We need a current collector trolley for monorail carriers, bolted to the carrier and fed from six insulated conductor rails side by side: three phases, earth fourth, two signals. Neither power nor signals may drop out at rail joints, where gaps reach 5 mm. The rails are fixed: 14 mm pitch, level with each other within 1 mm, conductor faces 83 mm above our bracket, give or take 4 mm. The carrier wanders 2.5 mm to each side. Each conductor lies 12 mm inside a mouth that admits a contact 4.4 mm thick and, behind it, 4.8 mm. At transfer points we leave the rails and re-enter through funnels that start 110 mm above the bracket and gather 3 mm to each side.

It runs at 250 m/min, nearly always one way, with short reverse moves. The rail people want 3 to 5 N on each contact running forwards. Allow for 20 N knocks on a contact, lengthwise or sideways. The flat bracket has two M5 bolts 60 mm apart, coming up 5 to 8 mm. You have 135 x 100 mm in plan and 700 g. It's 400 V and 50 A per conductor, indoors, 0 to 50 °C, with at least 5.5 mm of air and 6.3 mm of creepage. The carrier's cables end in insulated flag receptacles for 6.3 x 0.8 mm tabs, housing 9.3 x 5 mm, good for 25 A each. Earth must be obvious at a glance.

Contacts should give at least 4 mm of wear, and a fitter should change them by hand with the rails isolated. It ships in a box 90 mm high inside. We'll make 5,000 a year. We're a plastics moulder and press shop: our press tools bend sheet no tighter than 1.6 mm inside, and assembly is by hand at benches.

**Design reasoning**

**What the rails ask of the contacts**

The conductor face lies between 79 and 87 mm above the bracket. I allow 5 mm of wear, so the arms must work over 13 mm, with some travel left for the funnels. Sideways they must follow 2.5 mm each way. The hard loads are the 20 N knocks, which act 79 mm and more above the bracket.

**Two sliding shoes on a rocker**

A wheel is the first alternative. At 250 m/min a 20 mm wheel turns at about 4,000 rpm and passes its current through a bearing. A sliding shoe has no such joint. One long shoe would bridge a gap, but it can lift at a step and then nothing conducts.

So each pole has two shoes, 48 mm between centres, on a rocker. Their flat faces are 21 mm apart when new and 8 mm apart after 5 mm of wear, so a 5 mm gap never reaches both. The rocker tilts 6° each way.

Drag acts 34.3 mm above the rocker pin and tips the head. By the front of the unit I mean the end that trails in normal running. I put the pin 5 mm in front of the shoes' middle. Running forwards, with the arms trailing, this balances a friction coefficient of 5 / 34.3 = 0.15.

**An arm that rises without tilting**

A single arm tilts as it rises. To cover 13 mm within the rocker's 6° each way it needs 13 / (2 sin 6°) = 62 mm between pivots. That is 18 mm more than the arm I chose and makes the unit about 140 mm long, against 135 allowed.

Two parallel links, 44 mm between pivots and 16 mm apart, keep the post upright. They swing from 1.4° to 32.5°, a stroke of 44 x (0.537 - 0.025) = 22.5 mm. New shoes reach from 73.4 to 95.9 mm. A tab on the post lands in the base at the bottom. At the top, a lug on each link meets the web of the other.

A tension spring runs diagonally between the links. It pulls 43 N at the bottom and 24 N at the top, but its leverage grows as it relaxes. At mid-stroke it shortens 0.257 mm per millimetre of lift, so 34.3 x 0.257 = 8.8 N. The lift is 8.9 N at the bottom and 8 N at the top. Less about 0.7 N of weight, that is about 4 N a shoe.

**Following the rails sideways**

Each arm swings on an upright pin at the rear of the base, and a yoke turns back in the post so that the shoes stay parallel to the rail. The post's 3.2 mm tab runs in an 11 mm slot of a comb at the front. Its 3.9 mm of play there gives 3.9 x 64 / 76 = 3.3 mm at the post.

The slots narrow to 4 mm at the top. Raised arms are then held within 0.3 mm for the funnels. Necks of 6 mm would allow 1.1 mm, which with 2.5 mm of wander makes 3.6 mm, and the funnels gather 3 mm. A fine spring at each head pulls its rear end, which leads in normal running, down for the entry.

Two plastic spacers keep the heads at 14 mm pitch. They hang on the two middle poles, and every head can slide 6 mm in them: 5 mm of wear and 1 mm of rail error.

**Fifty amps through 25 A connectors**

One receptacle cannot carry 50 A, so each shoe has its own tab and cable. A tab of 6.3 x 0.8 mm has 5 mm², or 5 A/mm² at 25 A. While one shoe is off the rail, a 4 mm² jumper passes its cable's current to the other.

The terminal is riveted to the shoe's root, and the holder is moulded round both. The tabs sit in sockets of 9.6 x 5.4 mm. The holder's blade is 4.8 mm thick and stays thin for 15.8 mm below the face of a worn shoe, enough for the 12 mm mouth.

**Taking the knocks**

A lengthwise knock at full lift, in a funnel, puts 20 x 89 + 8 x 57 = about 2,200 N·mm into one swivel pin's seat. On the 5 mm brass pin that is about 180 MPa. In the base, a 14 mm strip of 2 mm steel sees 235 MPa, below the 355 MPa yield. Sheet of 1.5 mm would see 420 MPa, and 3 mm would add about 90 g and use up the mass limit. Across the pin's 5.1 mm hole the full moment would give about 371 MPa, over the yield; how far the collar relieves this is not yet worked out.

**Shipping with the arms down**

Raised arms do not fit the box. As an arm rises, its upper link shifts lengthwise over the lower one. A flat aluminium bar, 8 x 3.5 mm, pushed between lugs on the links blocks this on all six arms. It stands 19 mm beyond the last arm as a grip.

**Making the pieces**

- The base is S355 sheet from a progressive die, zinc plated, with every inside bend at 1.6 mm and the slots clear of the bends.
- Swivel pins are headed from brass and riveted in.
- Blocks, links, posts and yokes are moulded in PA6-GF30, with draft and side cores for cross holes. The earth post is yellow.
- Rockers and holders, close to the live parts, use a V0 grade. The spacers are unfilled PA6 V0, because their catches must flex.
- Shoes are pressed and sintered bronze. Terminals are stamped from copper and tinned.
- Springs are coiled from spring steel and stainless wire, and the lock bar is sawn from flat stock.
- Bought parts are M5 rivet bushes, tubular rivets, slotted spring pins, washers and clips.

**Order of assembly**

Rivet the bushes and pins into the base. Rivet the links to blocks and posts, and hook in the lift springs. Lower each arm onto its pin with the tab in the comb, then add washer and clip. Hold the arms down and insert the lock bar. Pin the rockers to the yokes and snap the yokes into the posts. Shoes, terminals and jumper are joined first and the holders moulded round them. Lay the spacers on a rest, push in the shoe pairs, middle poles first, and hook on the fine springs.

**Check against the brief**

- Joints, pitch: met by the geometry; continuity at speed to be tested.
- Rail height: met. Worn shoes reach 90.9 mm, less about 2 mm of pivot play.
- Rails level within 1 mm: met with evenly worn shoes, missed with mixed wear. A 5 mm height difference, 4 mm of it wear, shifts an arm about 1.5 mm lengthwise at mid-stroke and 2 mm under the highest rail, and the spacers let a middle pole shift only about 1.7 mm against an outer one. To avoid this, all twelve shoes must be renewed together, if you agree; otherwise the spacers need more lengthwise room.
- Side travel: 3.3 mm, met with new shoes. Missed in one corner: with shoes worn over about 4 mm under the highest rail, the tabs reach into the necks and travel falls to about 2 mm. Shoes are therefore renewed at 4 mm of wear, which costs a fifth of their life. The tabs then have about 3.5 mm of play, for 3.5 x 60 / 76 = 2.8 mm at the raised post; what pivot play takes from this is to be measured.
- Rail mouth: met at nominal size, with a 4.4 mm shoe and 4.8 mm blade; their tolerances must run downward only.
- Funnels: not assured. Raised shoes, even tipped, reach about 100 mm and pass under the 110 mm start. The funnels gather 3 mm. The 4 mm necks and the carrier's wander give 0.4 x 57 / 76 + 2.5 = 2.8 mm at the post, but the rocker's 0.2 mm of side play in the yoke and the yoke's 0.1 mm in the post bring this to 3.1 mm at the rocker pin. The heads can also lean, with 0.3 mm of play over 6.5 mm of spacer slot, which adds 34.3 x 0.3 / 6.5 = 1.6 mm at the shoe, 4.7 mm in all. Entry then relies on the fine springs to centre the heads. Whether the fine springs and the shoes' bevels make up for this and the links' own play, and whether the funnels press the arms out of the necks before gathering them, is to be tested before release. As the sum fails, the necks and spacer slots must first be made closer and wider funnels agreed; at 14 mm pitch neither is enough alone.
- Force forwards: about 4 N calculated, without the fine springs' small pull; this and friction to be tested. In reverse the rear shoe drops below 3 N, the price of the offset pin.
- Knocks: not shown yet. The swivel pin's 180 MPa is over the yield of soft C260, so half-hard brass, about 360 MPa, must be specified and its riveting tried. The base's stress at the pin hole is still to be worked out; the plastic links under a sideways knock are to be tested.
- Bolts: met on the rails, where an 8 mm bolt end stays nearly 4 mm clear of the links. At the bottom stop only about 0.2 mm is left, which pivot play can use up, so the slots' floors must be raised; the shoes have 5.6 mm to spare there.
- Space: met, about 123 x 89 mm in use, without the carrier's cables. The lock bar sticks out until removed.
- Mass: met, 605 g.
- Current: missed as yet. 2 x 25 A is enough only if the two cables share evenly. If one receptacle works loose, the other carries all 50 A and can burn, so each live cable needs its own 25 A breaker in the carrier. The model does not have these breakers, and they are to be agreed before release. The earth cables must have none. Sharing, heating at 50 °C and wear at 250 m/min: to be tested.
- Insulation: 9.6 mm of air between shoes; the tightest place, from a rear tab to its fine spring, is estimated at 7.5 mm of air and 16 mm of creepage, to be tested. Bare receptacles must not be used.
- Earth: met, yellow post.
- Wear and renewal: met, 4 mm of the 5 mm allowed for. The holders pull out by hand at an estimated 15 N each, to be tested.
- Box: met, under 80 mm with the heads tipped. After the bar is drawn the heads must be let up by hand; flying free, they are estimated to bring the base and pins close to yield. Leaving the rails can release them too: exits that let them up gently must be agreed, or the top stop damped.
- Bend limit: met, 1.6 mm inside. Volume and bench assembly: hand times, with 48 rivets a unit, are still to be worked out.

design.py (build123d, millimetres) builds the pieces and their assembly, and ends with product, the parts list, where each made piece names the folder of its shop programs. Its other words: bodies: what moves as one, the first standing still; joins: how the copies of a body hold; joints: a tree, each at 0 in the pose drawn; after: joints that move first; loose: taken away before the rest moves; stops: copies that meet at the end of a range; loops: pins that close a linkage; followers: pushed along until they touch; springs: their two ends; order: each copy with the way it comes from, and how far; show: about six seconds of the product at work; stands: false if it is held, hung or bolted down; mounted: what a wall, door or bench holds; set: formed after fitting; part_of: the larger machine; yearly: how many are made in a year; spec: the ratings, loads, sizes and flows of such a product; tools: tool points with their payload; harnesses: wires and cables with their ends, holds and runs, cut to length.

FILE: design.py
"""Six-pole double-shoe current collector for insulated conductor rails."""
from math import acos, asin, atan2, cos, degrees, hypot, radians, sin, tan

from build123d import *


PITCH, POLES, EARTH = 14, 6, 4
NETS, AMPS = ("L1", "L2", "L3", "PE", "S1", "S2"), 50
DRAFT = 1  # degrees, on moulded walls; bearing bores have none
PLAY, END_PLAY = 0.2, 0.3  # running fits of mouldings; room where two moulded sizes add up

# Base; x = 0 is the axis of the posts
SHEET, BEND_R, BASE_W = 2, 1.6, 88  # the strip bends no tighter
COMB_X, COMB_H = -10, 35
STEP_X, STEP_H, STEP_ANGLE = 51, 5, 45
FLANGE_X, FLANGE_H = 73.5, 39
SLOT_W, SLOT_Z, SLOT_R, NECK_W, NECK_FROM, NECK_TO = 11, 6.8, 1, 4, 31, 34.5  # the slots end clear of the bend
HOOK_HOLE, HOOK_Z = 2, 35.5
NUT_X, NUT_SPAN = 23, 60
NUT_D, NUT_H = 9.5, 4
NUT_HOLE, NUT_FLARE, THREAD = 7, 8.4, 5  # ISO metric M5 for the vehicle's bolts

# Swivel pin; groove for a clip DIN 6799 - 4
PIN_D, PIN_H, PIN_CHAMFER, COLLAR_D, COLLAR_H = 5, 29.5, 0.3, 9.5, 1.5
GROOVE_D, GROOVE_W, CLIP_D, CLIP_T = 4, 0.75, 9, 0.7
WASHER_D, WASHER_BORE, WASHER_T = 10, 5.3, 1
TAIL_D, TAIL_HEAD_D, TAIL_HEAD_H = 5, 7, 1.5  # riveted under the step

# Arm
LINK_L, LINK_H, LINK_W, CHEEK = 44, 9, 12, 2
SPACING, REST = 16, 4  # between the links; their angle on the transport lock
WEB, WEB_Z, WEB_GAP, LUG_T, LUG_H = 2, 3, 9.3, 2.5, 9.5
LUG_W, LOCK_H, LOCK_ROOT, LOCK_TIP = 7, 9.6, 3.2, 0.9
FRONT_LUG, REAR_LUG = 9, 6.3  # from the nearer pivot
ANCHOR_D, ANCHOR_Z, LOWER_ANCHOR, UPPER_ANCHOR = 3, -2.8, 18.2, 11.1
RIVET_D, RIVET_BORE, RIVET_RIM, RIVET_RIM_H = 4, 3, 6.2, 0.5
SLEEVE_D, EYE_X, EYE_WEB, EYE_GAP = 10, 10, 4, 8
BLOCK_FROM, BLOCK_TO, POST_FROM, POST_TO = -4.5, 19.5, -6.3, 18
KEY_W, KEY_H, NOTCH_W, NOTCH_H = 3.5, 2.2, 4.5, 2.7
TAB_L, TAB_H, TAB_T, TAB_R, TAB_EDGE = 18, 7.3, 3.2, 2, 0.5
LIFT_D, LIFT_WIRE, FINE_D, FINE_WIRE = 7.5, 1, 6.5, 0.4
BAR_W, BAR_T, BAR_L, BAR_GRIP = 8, 3.5, 100, 20  # transport lock

# Head; z = 0 is the rocker pin
YOKE_W, YOKE_H, EAR_R, SHOULDER_X, SHOULDER_Z, FORK_Z = 10, 8, 5, 7, -1, -3.4
YOKE_STEM, SPLIT_W, SPLIT_L, BARB, BARB_H, LEDGE_Z = 6, 2.2, 12.5, 0.45, 2.4, -2.5
POCKET_W, POCKET_Z, CORE_D, CORE_Z = 5, -6, 2.6, -16
ROLL_PIN_D = 3
HEAD_X = 5  # the shoes' middle lies behind the pin, which offsets their drag when the arms trail
ROCKER_L, ROCKER_W, ROCKER_H, ROCKER_WALL = 56.6, 9, 10, 1.5
HUB_L, HUB_W, HUB_H, RECESS_L, RECESS_H, RELIEF_H = 8, 6, 3, 16.6, 5.8, 2
SEAT_X, TROUGH_L = 23.3, 33
BLADE, EDGE, SHOE_T = 4.8, 1.4, 4.4  # thickness of the holder, of its nose and of the shoe
RIM, LAND = 2.3, 0.2  # a punch forms only a shallow bevel, and ends in a land
BLADE_Z, SHOE_Z, SHOE_H = 13.3, 25.5, 8.8  # there is room for 5 mm of wear, but a shoe is renewed at 4 mm
SHOE_X, SHOE_L, SHOE_SLOPE, SHOE_R = 24, 44.4, 58, 6
FACE_L, FACE_H, FACE_R = 38.4, 7.2, 1.5  # the flat within the shoe's bevels
FIELD_L, FIELD_H, FIELD_DEPTH = 9, 3.8, 0.15  # sunk oval on one face
INNER_X, WINDOW_X, WINDOW_Z, TIP_CHAMFER = 1, 3.5, 18, 3
BOSS_D, RIDGE_Z, ROOF = 10, 15.7, 42
ROOT_L, ROOT_H, ROOT_T, ROOT_SLOPE, STEP_DRAFT = 38, 9.5, 2, 80, 10
BOX_X, NOSE_X, TIP_X, HEEL_Z, TIP_Z, BOX_R = 33, 44.2, 48, 0, 3.2, 0.8
EYELET_X, EYELET_Z, EYELET_D, TOP_EYELET_Z, TOP_EYELET_D = 46.1, 6.7, 1.8, 16, 1.4
PEG_D, PEG_BORE, PEG_Z, PEG_LEAD = 5.8, 2.8, -1, 0.5  # the peg takes the knocks on the shoe
LATCH_T, LATCH_W, LATCH_GAP, LATCH_BARB, LATCH_NOSE, LATCH_BACK = 1.3, 3.6, 1, 0.8, 2.6, 50  # the latch only keeps it in the rocker

# Current path. The vehicle plugs a 25 A cable into each holder; the rear ones rise between the centring springs, over the flange
SPADE_W, SPADE_T, SPADE_L, SPADE_HOLE, SPADE_Z = 6.3, 0.8, 8, 1.7, 4.2  # tab IEC 61210, sunk in its socket
SOCKET_L, SOCKET_W, SPADE_Y = 9.6, 5.4, 0.5  # for a fully insulated flag receptacle of 9.3 x 5, whose slot is off centre
LAP_H, LAP_RIVETS = 6.3, (29, 38.5)
LAP_RIVET_D, LAP_RIVET_BORE, LAP_RIM, LAP_RIM_H = 2, 1.4, 3.4, 0.3
JUMPER_D, JUMPER_ANGLE, JUMPER_L = 3.2, 45, 42.5
WELD_X, WELD_Z, WELD_L, WELD_T = 19, 17, 5, 1.3  # where the jumper's insulation ends; its strands, welded flat
ROOM_X, ROOM_L, ROOM_H, ROOM_R = 20.8, 8.5, 5.8, 2  # room for the weld in the shoe's root

# Spacer
SPACER_X, SPACER_T, SPACER_L, SPACER_FROM, SPACER_TO, SPACER_R = 30.6, 4, 82, -6.5, 12.5, 0.6
NECK_Z, FLOAT = 5, 6  # poles may differ in height by the wear of a shoe and 1 mm of rail error
WAIST_T, WAIST_L = 2, 54  # room for the lengthwise shift between arms of unlike height
CARRIERS, FINGER, SLIT = (3, 4), 1.5, 1.2  # it hangs on the two middle poles
CATCH, CATCH_Z, CATCH_LAND, RAMP = 0.45, 7, 0.6, 45


def both_sides(half):
    return half + [(-u, v) for u, v in half[::-1]]


ROWS = [(i - (POLES - 1) / 2) * PITCH for i in range(POLES)]
SLANT = tan(radians(DRAFT))
INSIDE = LINK_W - 2 * CHEEK
ROOT_Z = SHOE_Z - ROOT_H
SPADE_X = (BOX_X + NOSE_X) / 2
STEP_Z = SHEET + STEP_H
REAR_X, REAR_Z = EYE_X + LINK_L * cos(radians(REST)), STEP_Z + COLLAR_H + BLOCK_TO - SPACING
FRONT_Z = REAR_Z + LINK_L * sin(radians(REST))
SWIVEL_X = REAR_X + EYE_X
WASHER_Z = REAR_Z + SPACING - BLOCK_FROM + PLAY
CLIP_Z = WASHER_Z + WASHER_T + PLAY
HEAD_Z = FRONT_Z + POST_TO + YOKE_H
SLOT = both_sides([(SLOT_W / 2, SLOT_Z), (SLOT_W / 2, NECK_FROM), (NECK_W / 2, NECK_TO), (NECK_W / 2, COMB_H + SHEET)])
LAP_Z = ROOT_Z + LAP_H / 2
LAP_T = ROOT_T / 2 + SPADE_Y + SPADE_T
TERMINAL = [(SPADE_X - SPADE_W / 2, ROOT_Z), (SPADE_X - SPADE_W / 2, SPADE_Z), (SPADE_X + SPADE_W / 2, SPADE_Z),
            (SPADE_X + SPADE_W / 2, ROOT_Z + LAP_H), (WELD_X - JUMPER_D / 2, ROOT_Z + LAP_H),
            (WELD_X - JUMPER_D / 2, WELD_Z + JUMPER_D / 2), (WELD_X + WELD_Z - ROOT_Z, ROOT_Z)]
LATCH_X = SEAT_X - PEG_D / 2 - LATCH_GAP - LATCH_T
UP, DOWN = (Align.CENTER, Align.MIN), (Align.CENTER, Align.MAX)


def make_base():
    run = STEP_H / tan(radians(STEP_ANGLE))
    shift = SHEET * tan(radians(STEP_ANGLE / 2))
    inner = [(COMB_X, SHEET), (STEP_X, SHEET), (STEP_X + run, STEP_Z), (FLANGE_X, STEP_Z)]
    outer = [(COMB_X - SHEET, 0), (STEP_X + shift, 0), (STEP_X + run + shift, STEP_H), (FLANGE_X + SHEET, STEP_H)]
    with BuildPart() as base:
        with BuildSketch(Plane.XZ) as side:
            Polygon((COMB_X - SHEET, COMB_H), *outer, (FLANGE_X + SHEET, FLANGE_H), (FLANGE_X, FLANGE_H),
                    *inner[::-1], (COMB_X, COMB_H), align=None)
            for corners, radius in (([*inner[:2], outer[2], inner[3]], BEND_R), ([*outer[:2], inner[2], outer[3]], BEND_R + SHEET)):
                fillet([side.vertices().sort_by_distance(c)[0] for c in corners], radius)
        extrude(amount=BASE_W / 2, both=True)
        with BuildSketch(Plane.YZ.offset(COMB_X)) as slots:  # comb slots, narrowed at the top
            with GridLocations(PITCH, 0, POLES, 1):
                Polygon(*SLOT, align=None)
            fillet(slots.vertices(), SLOT_R)
        extrude(amount=-SHEET, mode=Mode.SUBTRACT)
        with BuildSketch(Plane.YZ.offset(FLANGE_X)):
            with Locations([(y, HOOK_Z) for y in ROWS]):
                Circle(HOOK_HOLE / 2)
        extrude(amount=SHEET, mode=Mode.SUBTRACT)
        with Locations([(SWIVEL_X, y) for y in ROWS]):
            Hole((TAIL_D + PLAY / 2) / 2)
        with Locations(Plane((NUT_X, 0, 0), x_dir=(1, 0, 0), z_dir=(0, 0, -1))), GridLocations(0, NUT_SPAN, 1, 2):
            CounterSinkHole(NUT_HOLE / 2, NUT_FLARE / 2, counter_sink_angle=90)
    return base.part


def make_swivel_pin(riveted=True):
    """Before riveting, the tail is plain and holds the metal of its head."""
    tail_d = TAIL_HEAD_D if riveted else TAIL_D
    tail_z = -SHEET - TAIL_HEAD_H * (TAIL_HEAD_D / tail_d) ** 2
    with BuildPart() as pin:
        with BuildSketch(Plane.XZ):
            for d, low, high in ((PIN_D, COLLAR_H, PIN_H), (COLLAR_D, 0, COLLAR_H), (TAIL_D, -SHEET, 0), (tail_d, tail_z, -SHEET)):
                with Locations((0, low)):
                    Rectangle(d / 2, high - low, align=Align.MIN)
            with Locations((GROOVE_D / 2, CLIP_Z - STEP_Z)):
                Rectangle(PIN_D, GROOVE_W, align=Align.MIN, mode=Mode.SUBTRACT)
        revolve(axis=Axis.Z)
        chamfer(pin.edges().sort_by(Axis.Z)[-1], PIN_CHAMFER)
    return pin.part


def knuckle(low, high, bore):
    """A notched sleeve with two eyes for the links; z = 0 is the eye far from the notch."""
    with BuildPart() as part:
        with BuildSketch(Plane.XZ), Locations((0, low)):
            Rectangle(2 * SLEEVE_D, high - low, align=UP)
            with Locations((0, high - low)):
                Rectangle(NOTCH_W, NOTCH_H, align=DOWN, mode=Mode.SUBTRACT)
        extrude(amount=SLEEVE_D, both=True, taper=DRAFT)
        Cylinder(SLEEVE_D / 2, 4 * high, mode=Mode.INTERSECT)
        with BuildSketch(Plane.XZ):  # web
            Polygon((0, -EYE_WEB), (EYE_X, -EYE_WEB), (EYE_X, SPACING + EYE_WEB), (0, SPACING - EYE_WEB / 2), align=None)
            with Locations((EYE_X, SPACING / 2)):
                Circle(EYE_GAP / 2, mode=Mode.SUBTRACT)
        extrude(amount=EYE_WEB / 2, both=True, taper=DRAFT)
        for z in (0, SPACING):
            with BuildSketch(Plane.XZ), Locations((EYE_X, z)):
                Circle(LINK_H / 2)
            extrude(amount=INSIDE / 2 - PLAY, both=True, taper=DRAFT)
        with Locations(Plane.XZ), Locations((EYE_X, 0), (EYE_X, SPACING)):
            Hole((RIVET_D + PLAY) / 2)
        Hole((bore + PLAY) / 2)
    return part.part


def make_swivel_block():
    return knuckle(BLOCK_FROM, BLOCK_TO, PIN_D)


def make_post():
    body = knuckle(POST_FROM, POST_TO, YOKE_STEM)
    with BuildPart() as post:
        with BuildSketch(Plane.XZ) as tab:
            with Locations((-TAB_L, POST_FROM)):
                Rectangle(TAB_L - SLEEVE_D / 2 + 1, TAB_H, align=Align.MIN)
            fillet(tab.vertices().group_by(Axis.X)[0], TAB_R)
        extrude(amount=TAB_T / 2, both=True, taper=DRAFT)
        sides = post.edges().group_by(Axis.Y)
        fillet(sides[0] + sides[-1], TAB_EDGE)
        add(body)
        with BuildSketch(Plane.XY.offset(LEDGE_Z)):  # room for the yoke's barbs
            Circle(YOKE_STEM / 2 + 2 * BARB)
        extrude(amount=POST_FROM - LEDGE_Z, mode=Mode.SUBTRACT)
    return post.part


def link(rib_x, anchor_x, lock_x=None):
    """Two cheeks joined by a spring anchor, a web and a rib, whose lug ends the stroke on the other link's web."""
    web_from, web_to = anchor_x + WEB_GAP, LINK_L - LINK_H / 2 - 0.5
    with BuildPart() as part:
        with BuildSketch():
            with Locations((LINK_L / 2, 0)), GridLocations(0, LINK_W - CHEEK, 1, 2):
                Rectangle(LINK_L + 2 * LINK_H, CHEEK)
            with Locations((rib_x, 0)):
                Rectangle(LUG_T, LINK_W)
        extrude(amount=LINK_H / 2, taper=DRAFT, both=True)
        with BuildSketch(Plane.XZ), Locations((LINK_L / 2, 0)):
            SlotCenterToCenter(LINK_L, LINK_H)
        extrude(amount=LINK_W, both=True, mode=Mode.INTERSECT)
        with BuildSketch(Plane.XZ):
            with Locations((anchor_x, ANCHOR_Z)):
                Circle(ANCHOR_D / 2)
            with Locations(((web_from + web_to) / 2, WEB_Z)):
                SlotOverall(web_to - web_from, WEB)
        extrude(amount=(LINK_W - CHEEK) / 2, both=True)
        with BuildSketch(), Locations((rib_x, 0)):
            Rectangle(LUG_T, LUG_W)
        extrude(amount=LUG_H, taper=DRAFT)
        if lock_x:  # lock lug, tapered to clear the spring
            for z, thickness in ((WEB_Z, LOCK_ROOT), (LOCK_H, LOCK_TIP)):
                with BuildSketch(Plane.XY.offset(z)), Locations((lock_x - z * SLANT, 0)):
                    Rectangle(thickness, LUG_W - 2 * z * SLANT, align=(Align.MAX, Align.CENTER))
            loft()
        with Locations(Plane.XZ), Locations((0, 0), (LINK_L, 0)):
            Hole((RIVET_D + PLAY / 2) / 2)
    return part.part


def make_lower_link():
    """Its lug backs the lock bar."""
    return link(FRONT_LUG, LOWER_ANCHOR)


def make_upper_link():
    """Fitted end for end and upside down. It shifts forward as the arm rises, unless the lock bar is in its way."""
    return link(REAR_LUG, UPPER_ANCHOR, LINK_L - FRONT_LUG - LUG_T / 2 - BAR_W - SPACING * sin(radians(REST)) + PLAY)


def snap_stem(d, top, length, split_w, split_l):
    """A split stem that hangs from top, with a barb on each prong below its length."""
    end = top - length
    with BuildPart() as stem:
        with BuildSketch(Plane.XZ):
            Polygon((0, end), (0, end - BARB_H), (d / 2 - BARB, end - BARB_H), (d / 2 + BARB, end - 0.5), (d / 2 + BARB, end), align=None)
        revolve(axis=Axis.Z)
        with Locations((0, 0, end)):
            Box(2 * d, d / 2, 4 * BARB_H, mode=Mode.INTERSECT)
        with Locations((0, 0, top - length / 2)):
            Cylinder(d / 2, length)
        with BuildSketch(Plane.XZ), Locations((0, end - BARB_H)):
            SlotOverall(2 * split_l, split_w, rotation=90)
        extrude(amount=d, both=True, taper=-DRAFT, mode=Mode.SUBTRACT)
    return stem.part


def make_yoke():
    stem = snap_stem(YOKE_STEM, -YOKE_H + 1, POST_TO - LEDGE_Z + END_PLAY + 1, SPLIT_W, SPLIT_L)
    half = [(KEY_W / 2, -YOKE_H - KEY_H), (KEY_W / 2, -YOKE_H), (SLEEVE_D / 2, -YOKE_H),
            (SHOULDER_X, FORK_Z - WEB), (SHOULDER_X, SHOULDER_Z)]
    with BuildPart() as yoke:
        with BuildSketch(Plane.XZ):
            Polygon(*both_sides(half), align=None)
            Circle(EAR_R)
        extrude(amount=YOKE_W / 2, both=True, taper=DRAFT)
        with BuildSketch(Plane.XY.offset(FORK_Z)):  # its floor stops the rocker
            Rectangle(4 * SHOULDER_X, HUB_W + 2 * PLAY)
        extrude(amount=2 * EAR_R, taper=-DRAFT, mode=Mode.SUBTRACT)
        with BuildSketch():  # cored out over the stem
            RectangleRounded(POCKET_W, POCKET_W, 1)
        extrude(amount=POCKET_Z, taper=DRAFT, mode=Mode.SUBTRACT)
        with Locations(Plane.XZ):
            Hole(ROLL_PIN_D / 2)
        add(stem)
        with BuildSketch():
            Circle(CORE_D / 2)
        extrude(amount=CORE_Z, taper=DRAFT, mode=Mode.SUBTRACT)
    return yoke.part


def make_rocker():
    with BuildPart() as rocker:
        with BuildSketch(), Locations((HEAD_X, 0)):
            RectangleRounded(ROCKER_L, ROCKER_W, 2)
        extrude(amount=ROCKER_H, taper=DRAFT)
        with BuildSketch(), GridLocations(0, HUB_W + ROCKER_W, 1, 2):  # room for the yoke's ears
            Rectangle(RECESS_L, ROCKER_W)
        extrude(amount=RECESS_H, taper=DRAFT, mode=Mode.SUBTRACT)
        with BuildSketch():
            Rectangle(RECESS_L, 2 * ROCKER_W)
        extrude(amount=RELIEF_H, taper=DRAFT, mode=Mode.SUBTRACT)
        with BuildSketch(Plane.XY.offset(RELIEF_H)):
            Rectangle(HUB_L, HUB_W + 2 * RELIEF_H * SLANT)
        extrude(amount=-RELIEF_H - HUB_H, taper=DRAFT)
        with BuildSketch(Plane.XY.offset(ROCKER_H)):  # trough for the jumper
            with Locations((HEAD_X, 0)):
                trough = Rectangle(TROUGH_L, ROCKER_W - 2 * ROCKER_WALL)
        extrude(amount=RECESS_H + ROCKER_WALL - ROCKER_H, taper=DRAFT, mode=Mode.SUBTRACT)
        with BuildSketch(Plane.XY.offset(ROCKER_H)):  # its deep part, waisted between the ears
            add(trough)
            with GridLocations(0, ROCKER_W + HUB_W - 2, 1, 2):
                Rectangle(RECESS_L + 2 * ROCKER_WALL, ROCKER_W, mode=Mode.SUBTRACT)
        extrude(amount=RELIEF_H + ROCKER_WALL - ROCKER_H, taper=DRAFT, mode=Mode.SUBTRACT)
        with BuildSketch(Plane.XY.offset(ROCKER_H)), Locations((HEAD_X, 0)), GridLocations(2 * SEAT_X, 0, 2, 1):
            Rectangle(NOTCH_W, 2 * ROCKER_W)
        extrude(amount=-NOTCH_H, taper=DRAFT, mode=Mode.SUBTRACT)
        with BuildSketch(), Locations((HEAD_X, 0)):  # bores for the holders' pegs, with keyways for their latches
            with PolarLocations(SEAT_X, 2):
                Circle((PEG_D + PLAY) / 2)
                Rectangle(SEAT_X - LATCH_X + PLAY, LATCH_W + 2 * PLAY, align=(Align.MAX, Align.CENTER))
        extrude(amount=ROCKER_H, taper=-DRAFT / 2, mode=Mode.SUBTRACT)
        with Locations(Plane.XZ):
            Hole((ROLL_PIN_D + END_PLAY) / 2)
    return rocker.part


def crown(length, height, radius):
    with BuildSketch() as outline:
        with Locations((SHOE_X, SHOE_Z)):
            Trapezoid(length, height, SHOE_SLOPE, align=UP)
        fillet(outline.vertices().group_by(Axis.Y)[-1], radius)
    return outline.sketch


def make_shoe():
    rim, face = crown(SHOE_L, SHOE_H, SHOE_R), crown(FACE_L, FACE_H, FACE_R)
    land = crown(SHOE_L - 2 * LAND, SHOE_H - LAND, SHOE_R - LAND)
    with BuildPart() as shoe:
        for y, outline in ((RIM / 2, land), (SHOE_T / 2, face)):
            with BuildSketch(Plane.XZ.offset(y)):
                add(outline)
        loft(ruled=True)
        with BuildSketch(Plane.XZ):
            add(rim)
        extrude(amount=RIM / 2)
        mirror(about=Plane.XZ)
        with BuildSketch(Plane.XZ.offset(SHOE_T / 2)), Locations((SHOE_X, SHOE_Z + FACE_H / 2)):
            SlotOverall(FIELD_L, FIELD_H)
        extrude(amount=-FIELD_DEPTH, taper=STEP_DRAFT, mode=Mode.SUBTRACT)
        with BuildSketch(Plane.XZ):  # dovetailed root
            with Locations((SHOE_X, ROOT_Z)):
                Trapezoid(ROOT_L, ROOT_H, ROOT_SLOPE, align=UP)
            with Locations((ROOM_X, ROOT_Z)):
                RectangleRounded(ROOM_L, 2 * ROOM_H, ROOM_R, mode=Mode.SUBTRACT)
            with Locations([(x, LAP_Z) for x in LAP_RIVETS]):
                Circle((LAP_RIVET_D + PLAY / 2) / 2, mode=Mode.SUBTRACT)
        extrude(amount=ROOT_T / 2, both=True)
        with BuildSketch(Plane.XZ.offset(-SPADE_Y)), Locations((SHOE_X, ROOT_Z)):  # seat of the terminal
            Rectangle(SHOE_L, 2 * LAP_H)
        extrude(amount=-ROOT_T, taper=-STEP_DRAFT, mode=Mode.SUBTRACT)
    return shoe.part


def make_terminal():
    """A strip riveted along the shoe's root, with the cable's tab at one end and the jumper's welding pad at the other."""
    with BuildPart() as terminal:
        with BuildSketch(Plane.XZ.offset(-SPADE_Y)) as flat:
            Polygon(*TERMINAL, align=None)
            fillet(flat.vertices(), SPADE_T)
            with Locations((SPADE_X, SPADE_Z + SPADE_L / 2)):
                Circle(SPADE_HOLE / 2, mode=Mode.SUBTRACT)
            with Locations([(x, LAP_Z) for x in LAP_RIVETS]):
                Circle((LAP_RIVET_D + PLAY / 2) / 2, mode=Mode.SUBTRACT)
        extrude(amount=-SPADE_T)
    return terminal.part


def buried():
    """The room of the lap's rivets and of the jumper's end, which the holder is moulded round."""
    wire = Plane((WELD_X, 0, WELD_Z), x_dir=(0, 1, 0), z_dir=(cos(radians(JUMPER_ANGLE)), 0, sin(radians(JUMPER_ANGLE))))
    with BuildPart() as room:
        with BuildSketch(wire):
            Circle(JUMPER_D / 2)
        extrude(amount=-2 * WELD_L)
        with BuildSketch(wire), Locations((SPADE_Y - WELD_T / 2, 0)):
            Rectangle(WELD_T, JUMPER_D - PLAY)
        extrude(amount=WELD_L)
        with Locations(Plane.XZ.offset((ROOT_T - LAP_T) / 2)), Locations([(x, LAP_Z) for x in LAP_RIVETS]):
            Cylinder(LAP_RIM / 2, LAP_T + 2 * LAP_RIM_H)
    return room.part


def holder_blank():
    """The holder as the mould shapes it, with the room of its inserts still filled."""
    neck_x = ROCKER_L / 2 + END_PLAY
    nose_z = HEEL_Z + (TIP_Z - HEEL_Z) * (NOSE_X - BOX_X) / (TIP_X - BOX_X)
    with BuildPart() as holder:
        with BuildSketch(Plane.XZ), Locations((SEAT_X, ROCKER_H)):  # boss and key
            Rectangle(2 * BOSS_D, BLADE_Z - ROCKER_H + 1, align=UP)
            Rectangle(KEY_W, KEY_H, align=DOWN)
        extrude(amount=ROCKER_W / 2, both=True, taper=DRAFT)
        with Locations((SEAT_X, 0)):
            Cylinder(BOSS_D / 2, 2 * SHOE_Z, mode=Mode.INTERSECT)
        with BuildSketch(Plane.XZ):  # terminal box
            Polygon((BOX_X, HEEL_Z), (NOSE_X, nose_z), (NOSE_X, BLADE_Z + 1), (BOX_X, BLADE_Z + 1), align=None)
        extrude(amount=ROCKER_W / 2, both=True, taper=DRAFT / 2)
        fillet([e for e in holder.edges(Select.LAST).filter_by(Axis.Z) if abs(e.center().Y) > BLADE / 2], BOX_R)
        with BuildSketch(Plane.YZ):  # sloping roofs
            Polygon((0, RIDGE_Z), (ROCKER_W, RIDGE_Z - ROCKER_W * tan(radians(ROOF))), (ROCKER_W, SHOE_Z), align=None)
            mirror(about=Plane.YZ)
        extrude(amount=TIP_X, mode=Mode.SUBTRACT)
        with BuildSketch(Plane.XZ):  # blade
            Polygon((INNER_X, SHOE_Z), (INNER_X, WINDOW_Z), (WINDOW_X, WINDOW_Z), (WINDOW_X, BLADE_Z), (SEAT_X, BLADE_Z),
                    (SEAT_X, ROCKER_H), (neck_x, ROCKER_H), (neck_x, NECK_Z), (BOX_X, NECK_Z), (BOX_X, HEEL_Z), (TIP_X, TIP_Z),
                    (TIP_X, SHOE_Z - TIP_CHAMFER), (SHOE_X + SHOE_L / 2, SHOE_Z), align=None)
        extrude(amount=BLADE / 2, both=True)
        with BuildSketch():  # pointed nose
            Polygon((NOSE_X, BLADE / 2), (TIP_X, EDGE / 2), (TIP_X, BLADE / 2), align=None)
            mirror(about=Plane.XZ)
        extrude(amount=SHOE_Z, mode=Mode.SUBTRACT)
        with BuildSketch(), Locations((SPADE_X, 0)):  # socket
            Rectangle(SOCKET_L, SOCKET_W)
        extrude(amount=SPADE_Z + SPADE_L, taper=DRAFT / 2, mode=Mode.SUBTRACT)
        with Locations(Plane.XZ):
            with Locations((EYELET_X, EYELET_Z)):
                Hole(EYELET_D / 2)
            with Locations((EYELET_X, TOP_EYELET_Z)):
                Hole(TOP_EYELET_D / 2)
        with BuildSketch(Plane.YZ.offset(neck_x)), Locations((0, CATCH_Z + FLOAT / 2)), GridLocations(BLADE, 0, 2, 1):
            Rectangle(2 * CATCH + END_PLAY, 2 * CATCH / tan(radians(RAMP)) + CATCH_LAND + FLOAT)  # grooves for the spacer's catches
        extrude(amount=BOX_X - neck_x, mode=Mode.SUBTRACT)
        with BuildSketch(Plane.XY.offset(PEG_Z)), Locations((SEAT_X, 0)):  # hollow peg
            Circle(PEG_D / 2)
        extrude(amount=ROCKER_H - PEG_Z)
        chamfer(holder.edges().sort_by(Axis.Z)[0], PEG_LEAD)
        with BuildSketch(Plane.XY.offset(PEG_Z)), Locations((SEAT_X, 0)):
            Circle(PEG_BORE / 2)
        extrude(amount=BLADE_Z, taper=DRAFT / 2, mode=Mode.SUBTRACT)
        with BuildSketch(Plane.XZ), Locations((LATCH_X, 0)):  # latch; the sloping back of its barb lets go at a pull of about 15 N
            Polygon((0, BLADE_Z + 1), (0, 0), (-LATCH_BARB, -LATCH_BARB / tan(radians(LATCH_BACK))), (LATCH_T / 3, -LATCH_NOSE),
                    (LATCH_T, -LATCH_NOSE), (LATCH_T, BLADE_Z + 1), align=None)
        extrude(amount=LATCH_W / 2, both=True)
    return holder.part


def make_holder():
    blank, inserts = holder_blank(), [make_shoe(), make_terminal(), buried()]
    with BuildPart() as holder:
        add(blank)
        for insert in inserts:
            add(insert, mode=Mode.SUBTRACT)
    return holder.part


def make_spacer():
    """A comb that keeps the heads at rail pitch. The holders' necks slide in its slots; only the middle two have catches."""
    side, tip, floor = (BLADE + END_PLAY) / 2, BLADE / 2 - CATCH, NECK_Z - FLOAT
    foot = CATCH_LAND / 2 + (side - tip) / tan(radians(RAMP))
    catch = [(side, CATCH_Z - foot), (tip, CATCH_Z - CATCH_LAND / 2), (tip, CATCH_Z + CATCH_LAND / 2), (side, CATCH_Z + foot)]
    mouth = [(side, SPACER_TO - 1), (side + 0.5, SPACER_TO)]
    with BuildPart() as spacer:
        with BuildSketch(Plane.YZ):
            with Locations((0, SPACER_FROM)):
                RectangleRounded(SPACER_L, SPACER_TO - SPACER_FROM, SPACER_R, align=UP)
            for n, y in enumerate(ROWS, 1):
                with Locations((y, 0)):
                    Polygon(*both_sides([(side, floor), *(catch if n in CARRIERS else []), *mouth]), align=None, mode=Mode.SUBTRACT)
            with Locations([(ROWS[n - 1], floor) for n in CARRIERS]), GridLocations(2 * (side + FINGER) + SLIT, 0, 2, 1):
                Rectangle(SLIT, SPACER_TO - floor, align=UP, mode=Mode.SUBTRACT)  # the catches stand on springy fingers
        extrude(amount=SPACER_T / 2, both=True, taper=DRAFT)
        with BuildSketch():  # waist
            Polygon(*both_sides([(SPACER_T / 2, ROWS[0]), (WAIST_T / 2, -WAIST_L / 2), (WAIST_T / 2, WAIST_L / 2), (SPACER_T / 2, ROWS[-1])]), align=None)
            with GridLocations(0, POLES * PITCH, 1, 2):
                Rectangle(2 * SPACER_T, PITCH)
        extrude(amount=SPACER_TO + 1, both=True, mode=Mode.INTERSECT)
    return spacer.part


def make_lock_bar():
    with BuildPart() as bar:
        Box(BAR_W, BAR_L, BAR_T)
    return bar.part


def tube(outer, inner, length):
    with BuildPart() as part:
        with BuildSketch():
            Circle(outer / 2)
            Circle(inner / 2, mode=Mode.SUBTRACT)
        extrude(amount=length)
    return part.part


def make_lift_spring():
    return tube(LIFT_D, LIFT_D - 2 * LIFT_WIRE, (LIFT_TO - LIFT_FROM).length)


def make_centring_spring():
    return tube(FINE_D, FINE_D - 2 * FINE_WIRE, (FINE_TO - FINE_FROM).length)


def hollow_rivet(d, bore, grip, rim, rim_h):
    """Tubular rivet DIN 7340, as rolled over."""
    with BuildPart() as rivet:
        Cylinder(d / 2, grip)
        with Locations((0, 0, (grip + rim_h) / 2), (0, 0, -(grip + rim_h) / 2)):
            Cylinder(rim / 2, rim_h)
        Hole(bore / 2)
        rims = rivet.edges().group_by(Axis.Z)
        fillet(rims[0] + rims[-1], rim_h - 0.1)
    return rivet.part


def make_rivet():
    return hollow_rivet(RIVET_D, RIVET_BORE, LINK_W, RIVET_RIM, RIVET_RIM_H)


def make_lap_rivet():
    return hollow_rivet(LAP_RIVET_D, LAP_RIVET_BORE, LAP_T, LAP_RIM, LAP_RIM_H)


def make_spring_pin():
    """Slotted pin ISO 13337."""
    with BuildPart() as pin:
        Cylinder(ROLL_PIN_D / 2, YOKE_W)
        Hole(ROLL_PIN_D / 2 - 0.3)
        with Locations((0, -ROLL_PIN_D / 2)):
            Box(0.6, ROLL_PIN_D, YOKE_W, mode=Mode.SUBTRACT)
    return pin.part


def make_clip():
    """Retaining washer DIN 6799."""
    with BuildPart() as clip:
        with BuildSketch():
            Circle(CLIP_D / 2)
            Circle(GROOVE_D / 2, mode=Mode.SUBTRACT)
            Polygon((0, -1.4), (5, -2.6), (5, 2.6), (0, 1.4), align=None, mode=Mode.SUBTRACT)
        extrude(amount=CLIP_T)
    return clip.part


def make_washer():
    return tube(WASHER_D, WASHER_BORE, WASHER_T)


def make_press_nut():
    """Round rivet bush; its collar is flared into the countersink under the floor."""
    flare = (NUT_FLARE - NUT_HOLE) / 2
    with BuildPart() as nut:
        with BuildSketch(Plane.XZ):  # without the serrations under its shoulder, which keep it from turning
            Polygon((0, -SHEET), (NUT_FLARE / 2, -SHEET), (NUT_HOLE / 2, flare - SHEET), (NUT_HOLE / 2, 0),
                    (NUT_D / 2, 0), (NUT_D / 2, NUT_H), (0, NUT_H), align=None)
        revolve(axis=Axis.Z)
        Hole(THREAD / 2)
    return nut.part


# Places within one pole
FLIP, ACROSS = Rot(0, 180, 0), Rot(90, 0, 0)
LOWER = Pos(EYE_X, 0, FRONT_Z) * Rot(0, REST, 0)
UPPER = Pos(REAR_X, 0, REAR_Z + SPACING) * Rot(0, REST, 0) * FLIP
PIVOTS = [(REAR_X, REAR_Z), (EYE_X, FRONT_Z), (REAR_X, REAR_Z + SPACING), (EYE_X, FRONT_Z + SPACING)]
ENDS = [Pos(HEAD_X, 0, HEAD_Z) * Rot(0, 0, turn) for turn in (180, 0)]
BAR = LOWER * Pos(FRONT_LUG + (LUG_T + BAR_W) / 2 - LINK_H / 2 * SLANT, BAR_GRIP / 2, (LINK_H + BAR_T) / 2)
POLE = [Pos(0, y, 0) for y in ROWS]

# Springs, from hook to hook; the last 6 mm at each end are only a flat loop of wire
ANCHORS = (LOWER * Pos(LOWER_ANCHOR, 0, ANCHOR_Z)).position, (UPPER * Pos(UPPER_ANCHOR, 0, ANCHOR_Z)).position
HOOK = (ANCHORS[1] - ANCHORS[0]).normalized() * (ANCHOR_D + LIFT_WIRE) / 2
LIFT_FROM, LIFT_TO = ANCHORS[0] - HOOK, ANCHORS[1] + HOOK
FINE_FROM, FINE_TO = Vector(FLANGE_X + (SHEET + FINE_D) / 2, 0, HOOK_Z + HOOK_HOLE), Vector(HEAD_X + EYELET_X, 0, HEAD_Z + EYELET_Z)


def along(start, end):
    return Pos(start) * Rot(0, degrees(atan2(end.X - start.X, end.Z - start.Z)), 0)


if __name__ == "__main__":
    base, pin, block, post = make_base(), make_swivel_pin(), make_swivel_block(), make_post()
    lower, upper, yoke, rocker = make_lower_link(), make_upper_link(), make_yoke(), make_rocker()
    holder, shoe, terminal, lap_rivet, spacer = make_holder(), make_shoe(), make_terminal(), make_lap_rivet(), make_spacer()
    lift_spring, fine_spring, bar = make_lift_spring(), make_centring_spring(), make_lock_bar()
    rivet, roll_pin, clip, washer, nut = make_rivet(), make_spring_pin(), make_clip(), make_washer(), make_press_nut()
    assembly = Compound(children=[
        Location() * base,  # Base-1
        *[Pos(NUT_X, side * NUT_SPAN / 2, SHEET) * nut for side in (-1, 1)],  # Press nut
        *[p * Pos(SWIVEL_X, 0, STEP_Z) * pin for p in POLE],  # Swivel pin
        *[p * Pos(SWIVEL_X, 0, WASHER_Z) * washer for p in POLE],  # Washer
        *[p * Pos(SWIVEL_X, 0, CLIP_Z) * Rot(0, 0, -90) * clip for p in POLE],  # Clip
        *[p * Pos(SWIVEL_X, 0, REAR_Z + SPACING) * FLIP * block for p in POLE],  # Swivel block
        *[p * LOWER * lower for p in POLE],  # Lower link
        *[p * UPPER * upper for p in POLE],  # Upper link
        *[p * Pos(x, 0, z) * ACROSS * rivet for p in POLE for x, z in PIVOTS],  # Rivet
        *[p * along(LIFT_FROM, LIFT_TO) * lift_spring for p in POLE],  # Lift spring
        *[p * Pos(0, 0, FRONT_Z) * post for n, p in enumerate(POLE, 1) if n != EARTH],  # Post
        POLE[EARTH - 1] * Pos(0, 0, FRONT_Z) * post,  # Earth post-1
        *[p * Pos(0, 0, HEAD_Z) * yoke for p in POLE],  # Yoke
        *[p * Pos(0, 0, HEAD_Z) * ACROSS * roll_pin for p in POLE],  # Spring pin
        *[p * Pos(0, 0, HEAD_Z) * rocker for p in POLE],  # Rocker
        *[p * end * holder for p in POLE for end in ENDS],  # Holder
        *[p * end * shoe for p in POLE for end in ENDS],  # Shoe
        *[p * end * terminal for p in POLE for end in ENDS],  # Terminal
        *[p * end * Pos(x, (LAP_T - ROOT_T) / 2, LAP_Z) * ACROSS * lap_rivet for p in POLE for end in ENDS for x in LAP_RIVETS],  # Lap rivet
        *[end * Pos(SPACER_X, 0, 0) * spacer for end in ENDS],  # Spacer
        *[p * along(FINE_FROM, FINE_TO) * fine_spring for p in POLE],  # Centring spring
        BAR * bar,  # Lock bar-1
    ])

X, Y, Z = [1, 0, 0], [0, 1, 0], [0, 0, 1]
NEAR = [0, -1, 0]
LOWEST = degrees(asin((SLOT_Z - POST_FROM - REAR_Z) / LINK_L)) - REST
HIGHEST = degrees(acos((LUG_H + WEB_Z + WEB / 2) / SPACING)) - REST
SWAY = degrees(atan2((SLOT_W - TAB_T) / 2, SWIVEL_X - COMB_X + SHEET))  # less near the top, where the slots' necks centre the tabs
ROCK = degrees(asin(-FORK_Z / hypot(HUB_L / 2, HUB_H)) - atan2(HUB_H, HUB_L / 2))
WORKING = (LOWEST + HIGHEST) / 2
bodies = {"frame": ["Base-1"], "lock": ["Lock bar-1"], "head": ["Spacer-1"], "rear spacer": ["Spacer-2"]}
joints, loops, joins, springs, harnesses, arm_steps, rocker_steps, shoe_steps = ([] for _ in range(8))
for n, y in enumerate(ROWS, 1):
    post_n = "Earth post-1" if n == EARTH else f"Post-{n - (n > EARTH)}"
    rivets = [f"Rivet-{4 * n - k}" for k in (3, 2, 1, 0)]
    pair = (2 * n - 1, 2 * n)
    laps = {k: [f"Lap rivet-{2 * k - 1}", f"Lap rivet-{2 * k}"] for k in pair}
    at = [[x, y, z] for x, z in PIVOTS]
    bodies |= {f"block {n}": [f"Swivel block-{n}"], f"lower {n}": [f"Lower link-{n}", f"Lift spring-{n}", *rivets[:2]],
               f"upper {n}": [f"Upper link-{n}", *rivets[2:]], f"post {n}": [post_n], f"yoke {n}": [f"Yoke-{n}", f"Spring pin-{n}"]}
    bodies["head"] += [f"Rocker-{n}", *[f"{piece}-{k}" for k in pair for piece in ("Holder", "Shoe", "Terminal")], *sum(laps.values(), [])]
    joints += [
        {"name": f"sway {n}", "type": "hinge", "on": "frame", "moves": f"block {n}", "at": [SWIVEL_X, y, REAR_Z + SPACING / 2], "axis": Z},
        {"name": f"lift {n}", "type": "hinge", "on": f"block {n}", "moves": f"lower {n}", "at": at[0], "axis": Y},
        {"name": f"knee {n}", "type": "hinge", "on": f"lower {n}", "moves": f"post {n}", "at": at[1], "axis": Y},
        {"name": f"guide {n}", "type": "hinge", "on": f"block {n}", "moves": f"upper {n}", "at": at[2], "axis": Y},
        {"name": f"steer {n}", "type": "hinge", "on": f"post {n}", "moves": f"yoke {n}", "at": [0, y, FRONT_Z + SPACING / 2], "axis": Z}]
    loops += [{"between": [f"upper {n}", f"post {n}"], "at": at[3], "axis": Y}]
    if n > 1:
        loops += [{"between": [f"yoke {n}", "head"], "at": [0, y + side * HUB_W / 2, HEAD_Z], "axis": Y} for side in (-1, 1)]
    joins += [[f"Swivel pin-{n}", "Base-1", "stake"], [f"Clip-{n}", f"Swivel pin-{n}", "snap"],
              [f"Spring pin-{n}", f"Yoke-{n}", "press"], [f"Yoke-{n}", post_n, "snap"],
              *[[r, f"{'Lower' if r in rivets[:2] else 'Upper'} link-{n}", "stake"] for r in rivets]]
    for end, k in enumerate(pair, 1):
        joins += [*[[r, f"{piece}-{k}", "stake"] for r in laps[k] for piece in ("Shoe", "Terminal")],
                  [f"Holder-{k}", f"Shoe-{k}", "overmould"], [f"Holder-{k}", f"Terminal-{k}", "overmould"], [f"Holder-{k}", f"Rocker-{n}", "snap"]]
        if n in CARRIERS:
            joins += [[f"Holder-{k}", f"Spacer-{end}", "snap"]]
    springs += [{"copy": f"Lift spring-{n}", "from": [f"lower {n}", LIFT_FROM + (0, y, 0)], "to": [f"upper {n}", LIFT_TO + (0, y, 0)]},
                {"copy": f"Centring spring-{n}", "from": ["frame", FINE_FROM + (0, y, 0)], "to": ["head", FINE_TO + (0, y, 0)]}]
    harnesses += [{"name": f"Jumper {n}", "after": laps[pair[1]][1],  # welded ultrasonically, before the holders are moulded
                   "ends": {name: {"on": f"Terminal-{k}", "by": "weld", "at": [HEAD_X + side * WELD_X, y, HEAD_Z + WELD_Z],
                                   "out": [-side * cos(radians(JUMPER_ANGLE)), 0, -sin(radians(JUMPER_ANGLE))]}
                            for name, k, side in zip(("front", "rear"), pair, (-1, 1))},
                   "runs": [["front", JUMPER_L, "rear"]],
                   "wires": [[NETS[n - 1], "front.1", "rear.1", "4 mm2 black PTFE", AMPS / 2]]}]  # a whole cable's current while one shoe is off the rail
    arm_steps += [
        {"group": f"arm {n}", "steps": [
            {"put": [f"Swivel block-{n}"]},
            {"put": [f"Lower link-{n}"], "from": [0, 0, -1], "travel": 25},
            {"put": [f"Upper link-{n}"], "from": Z, "travel": 25},
            {"put": [post_n], "from": [-1, 0, 0], "travel": 20},
            {"put": rivets, "from": NEAR, "travel": 20},
            {"put": [f"Lift spring-{n}"], "from": Z, "travel": 30}]},
        {"put": [f"@arm {n}"], "from": Z, "travel": 40},
        {"put": [f"Washer-{n}"], "from": Z, "travel": 15},
        {"put": [f"Clip-{n}"], "path": [[0, 6, 0], [0, 0, 15]]}]
    rocker_steps += [
        {"group": f"rocker {n}", "steps": [
            {"put": [f"Yoke-{n}"]},
            {"put": [f"Rocker-{n}"], "from": Z, "travel": 15},
            {"put": [f"Spring pin-{n}"], "from": NEAR, "travel": 15}]},
        {"put": [f"@rocker {n}"], "from": Z, "travel": 40}]
    shoe_steps += [{"group": f"shoes {n}", "steps": [  # the spare part: two shoes in their holders, with the jumper
        {"put": [f"Shoe-{k}" for k in pair]},
        *[{"put": put, "from": way, "travel": 10} for k, way in zip(pair, (NEAR, Y)) for put in ([f"Terminal-{k}"], laps[k])],
        {"put": [f"Holder-{k}" for k in pair], "from": [0, 0, -1], "travel": 30}]}]  # moulded round them
joints[0]["range"], joints[1]["range"] = [-SWAY, SWAY], [LOWEST, HIGHEST]  # alike for all poles

BLACK = "#26262a plastic"
product = {
    "name": "Six-pole double-shoe current collector",
    "yearly": 5000,
    "pieces": {
        "Base": {"folder": "base", "material": "structural steel S355", "finish": "zinc steel"},
        "Swivel pin": {"folder": "swivel_pin", "material": "brass C260", "finish": "brass", "set": True},
        "Swivel block": {"folder": "swivel_block", "material": "PA6-GF30", "finish": BLACK},
        "Lower link": {"folder": "lower_link", "material": "PA6-GF30", "finish": BLACK},
        "Upper link": {"folder": "upper_link", "material": "PA6-GF30", "finish": BLACK},
        "Post": {"folder": "post", "material": "PA6-GF30", "finish": BLACK},
        "Earth post": {"folder": "post", "material": "PA6-GF30", "finish": "#f2cf1d plastic"},
        "Yoke": {"folder": "yoke", "material": "PA6-GF30", "finish": BLACK},
        "Rocker": {"folder": "rocker", "material": "PA6-GF30 V0", "finish": BLACK},
        "Holder": {"folder": "holder", "material": "PA6-GF30 V0", "finish": BLACK},
        "Shoe": {"folder": "shoe", "material": "sintered bronze", "finish": "bronze"},
        "Terminal": {"folder": "terminal", "material": "copper ETP", "finish": "tin"},
        "Spacer": {"folder": "spacer", "material": "PA6 V0", "finish": "#727a80 plastic"},
        "Lift spring": {"folder": "lift_spring", "material": "spring steel", "finish": "brass"},
        "Centring spring": {"folder": "centring_spring", "material": "stainless steel 304", "finish": "stainless steel"},
        "Lock bar": {"folder": "lock_bar", "material": "aluminium 6063-T6", "finish": "aluminium"},
        "Rivet": {"bought": "tubular rivet DIN 7340 4 x 0.5 x 15", "material": "brass C260", "finish": "brass", "set": True},
        "Lap rivet": {"bought": "tubular rivet DIN 7340 2 x 0.3 x 4", "material": "copper", "finish": "copper", "set": True},
        "Press nut": {"bought": "round serrated rivet bush M5, 9.5 x 4, for 2 mm sheet", "material": "mild steel S235", "finish": "zinc steel", "set": True,
                      "threads": [{"male": False, "d": THREAD, "pitch": 0.8, "from": [0, 0, NUT_H], "to": [0, 0, -SHEET]}]},
        "Spring pin": {"bought": "slotted spring pin ISO 13337 3 x 10", "material": "stainless steel 304", "finish": "stainless steel"},
        "Washer": {"bought": "ISO7089 M5"},
        "Clip": {"bought": "DIN6799 4", "finish": "zinc steel"}},
    "bodies": bodies,
    "joins": joins + [[f"Press nut-{k}", "Base-1", "stake"] for k in (1, 2)],
    "joints": joints + [
        {"name": "rock", "type": "hinge", "on": "yoke 1", "moves": "head", "at": [0, ROWS[0], HEAD_Z], "axis": Y,
         "range": [-ROCK, ROCK], "after": {"lift 1": WORKING}},
        {"name": "float", "type": "slide", "on": "head", "moves": "rear spacer", "at": [HEAD_X + SPACER_X, ROWS[EARTH - 1], HEAD_Z + CATCH_Z],
         "axis": Z, "range": [0, FLOAT]},
        {"name": "unlock", "type": "slide", "on": "frame", "moves": "lock", "at": BAR.position, "axis": Y, "range": [0, BAR_L],
         "loose": True}],  # it lies in the links, which pinch it until the heads are pressed down
    "loops": loops,
    "followers": [{"joint": "float", "between": ["Spacer-2", "Upper link-1"], "toward": -1}],
    "stops": [{"joint": "lift 1", "at": LOWEST, "between": ["Post-1", "Base-1"]},
              *[{"joint": "float", "at": end, "between": ["Spacer-2", f"Holder-{2 * EARTH}"]} for end in (0, FLOAT)],
              {"joint": "lift 1", "at": HIGHEST, "between": ["Lower link-1", "Upper link-1"]},
              *[{"joint": "sway 1", "at": side * SWAY, "between": ["Post-1", "Base-1"]} for side in (-1, 1)],
              *[{"joint": "rock", "at": side * ROCK, "between": ["Rocker-1", "Yoke-1"]} for side in (-1, 1)]],
    "springs": springs,
    "harnesses": harnesses,
    "order": [
        {"put": ["Base-1"]},
        {"put": ["Press nut-1", "Press nut-2"], "from": Z, "travel": 10},
        {"put": [f"Swivel pin-{n + 1}" for n in range(POLES)], "from": Z, "travel": 40},
        *arm_steps,
        {"put": ["Lock bar-1"], "from": Y, "travel": BAR_L},  # with the arms held down
        *rocker_steps,
        *shoe_steps,
        {"put": ["Spacer-1", "Spacer-2"], "from": Z, "travel": 30},  # on a rest, until the middle shoes are in
        *[{"put": [f"@shoes {n}"], "from": Z, "travel": 45} for n in sorted(range(1, POLES + 1), key=lambda n: n not in CARRIERS)],
        {"put": [f"Centring spring-{n + 1}" for n in range(POLES)], "from": [1, 0, 1], "travel": 30}],
    "show": [{"move": {"unlock": BAR_L}, "seconds": 1}, {"move": {"lift 1": HIGHEST}, "seconds": 1}, {"move": {"lift 1": WORKING}, "seconds": 1},
             {"move": {"sway 1": SWAY, "rock": 5}, "seconds": 1}, {"move": {"sway 1": -SWAY, "rock": -5}, "seconds": 1},
             {"move": {"sway 1": 0, "rock": 0}, "seconds": 1}],
    "spec": {"volts": 400, "amps": AMPS, "hz": 50, "ka": 1, "watts_lost": 30, "ip": 0, "grams": 605,
             "swap": {"pull": Z, "grip": "Holder-1", "live": False, "tools": False},  # a pole's two holders pull off together, with their jumper
             "loads": [{"on": "Shoe-1", "newtons": 20, "way": [-1, 0, 0]},  # a knock at a rail joint
                       {"on": "Shoe-1", "newtons": 20, "way": Y}],  # and at the side of a funnel
             "mates": [["Press nut-1", "M5"], ["Press nut-2", "M5"], ["Terminal-1", "flat tab 6.3 x 0.8"], ["Terminal-2", "flat tab 6.3 x 0.8"]]},
    "stands": False, "mounted": ["Base-1"], "part_of": "monorail carrier",
}
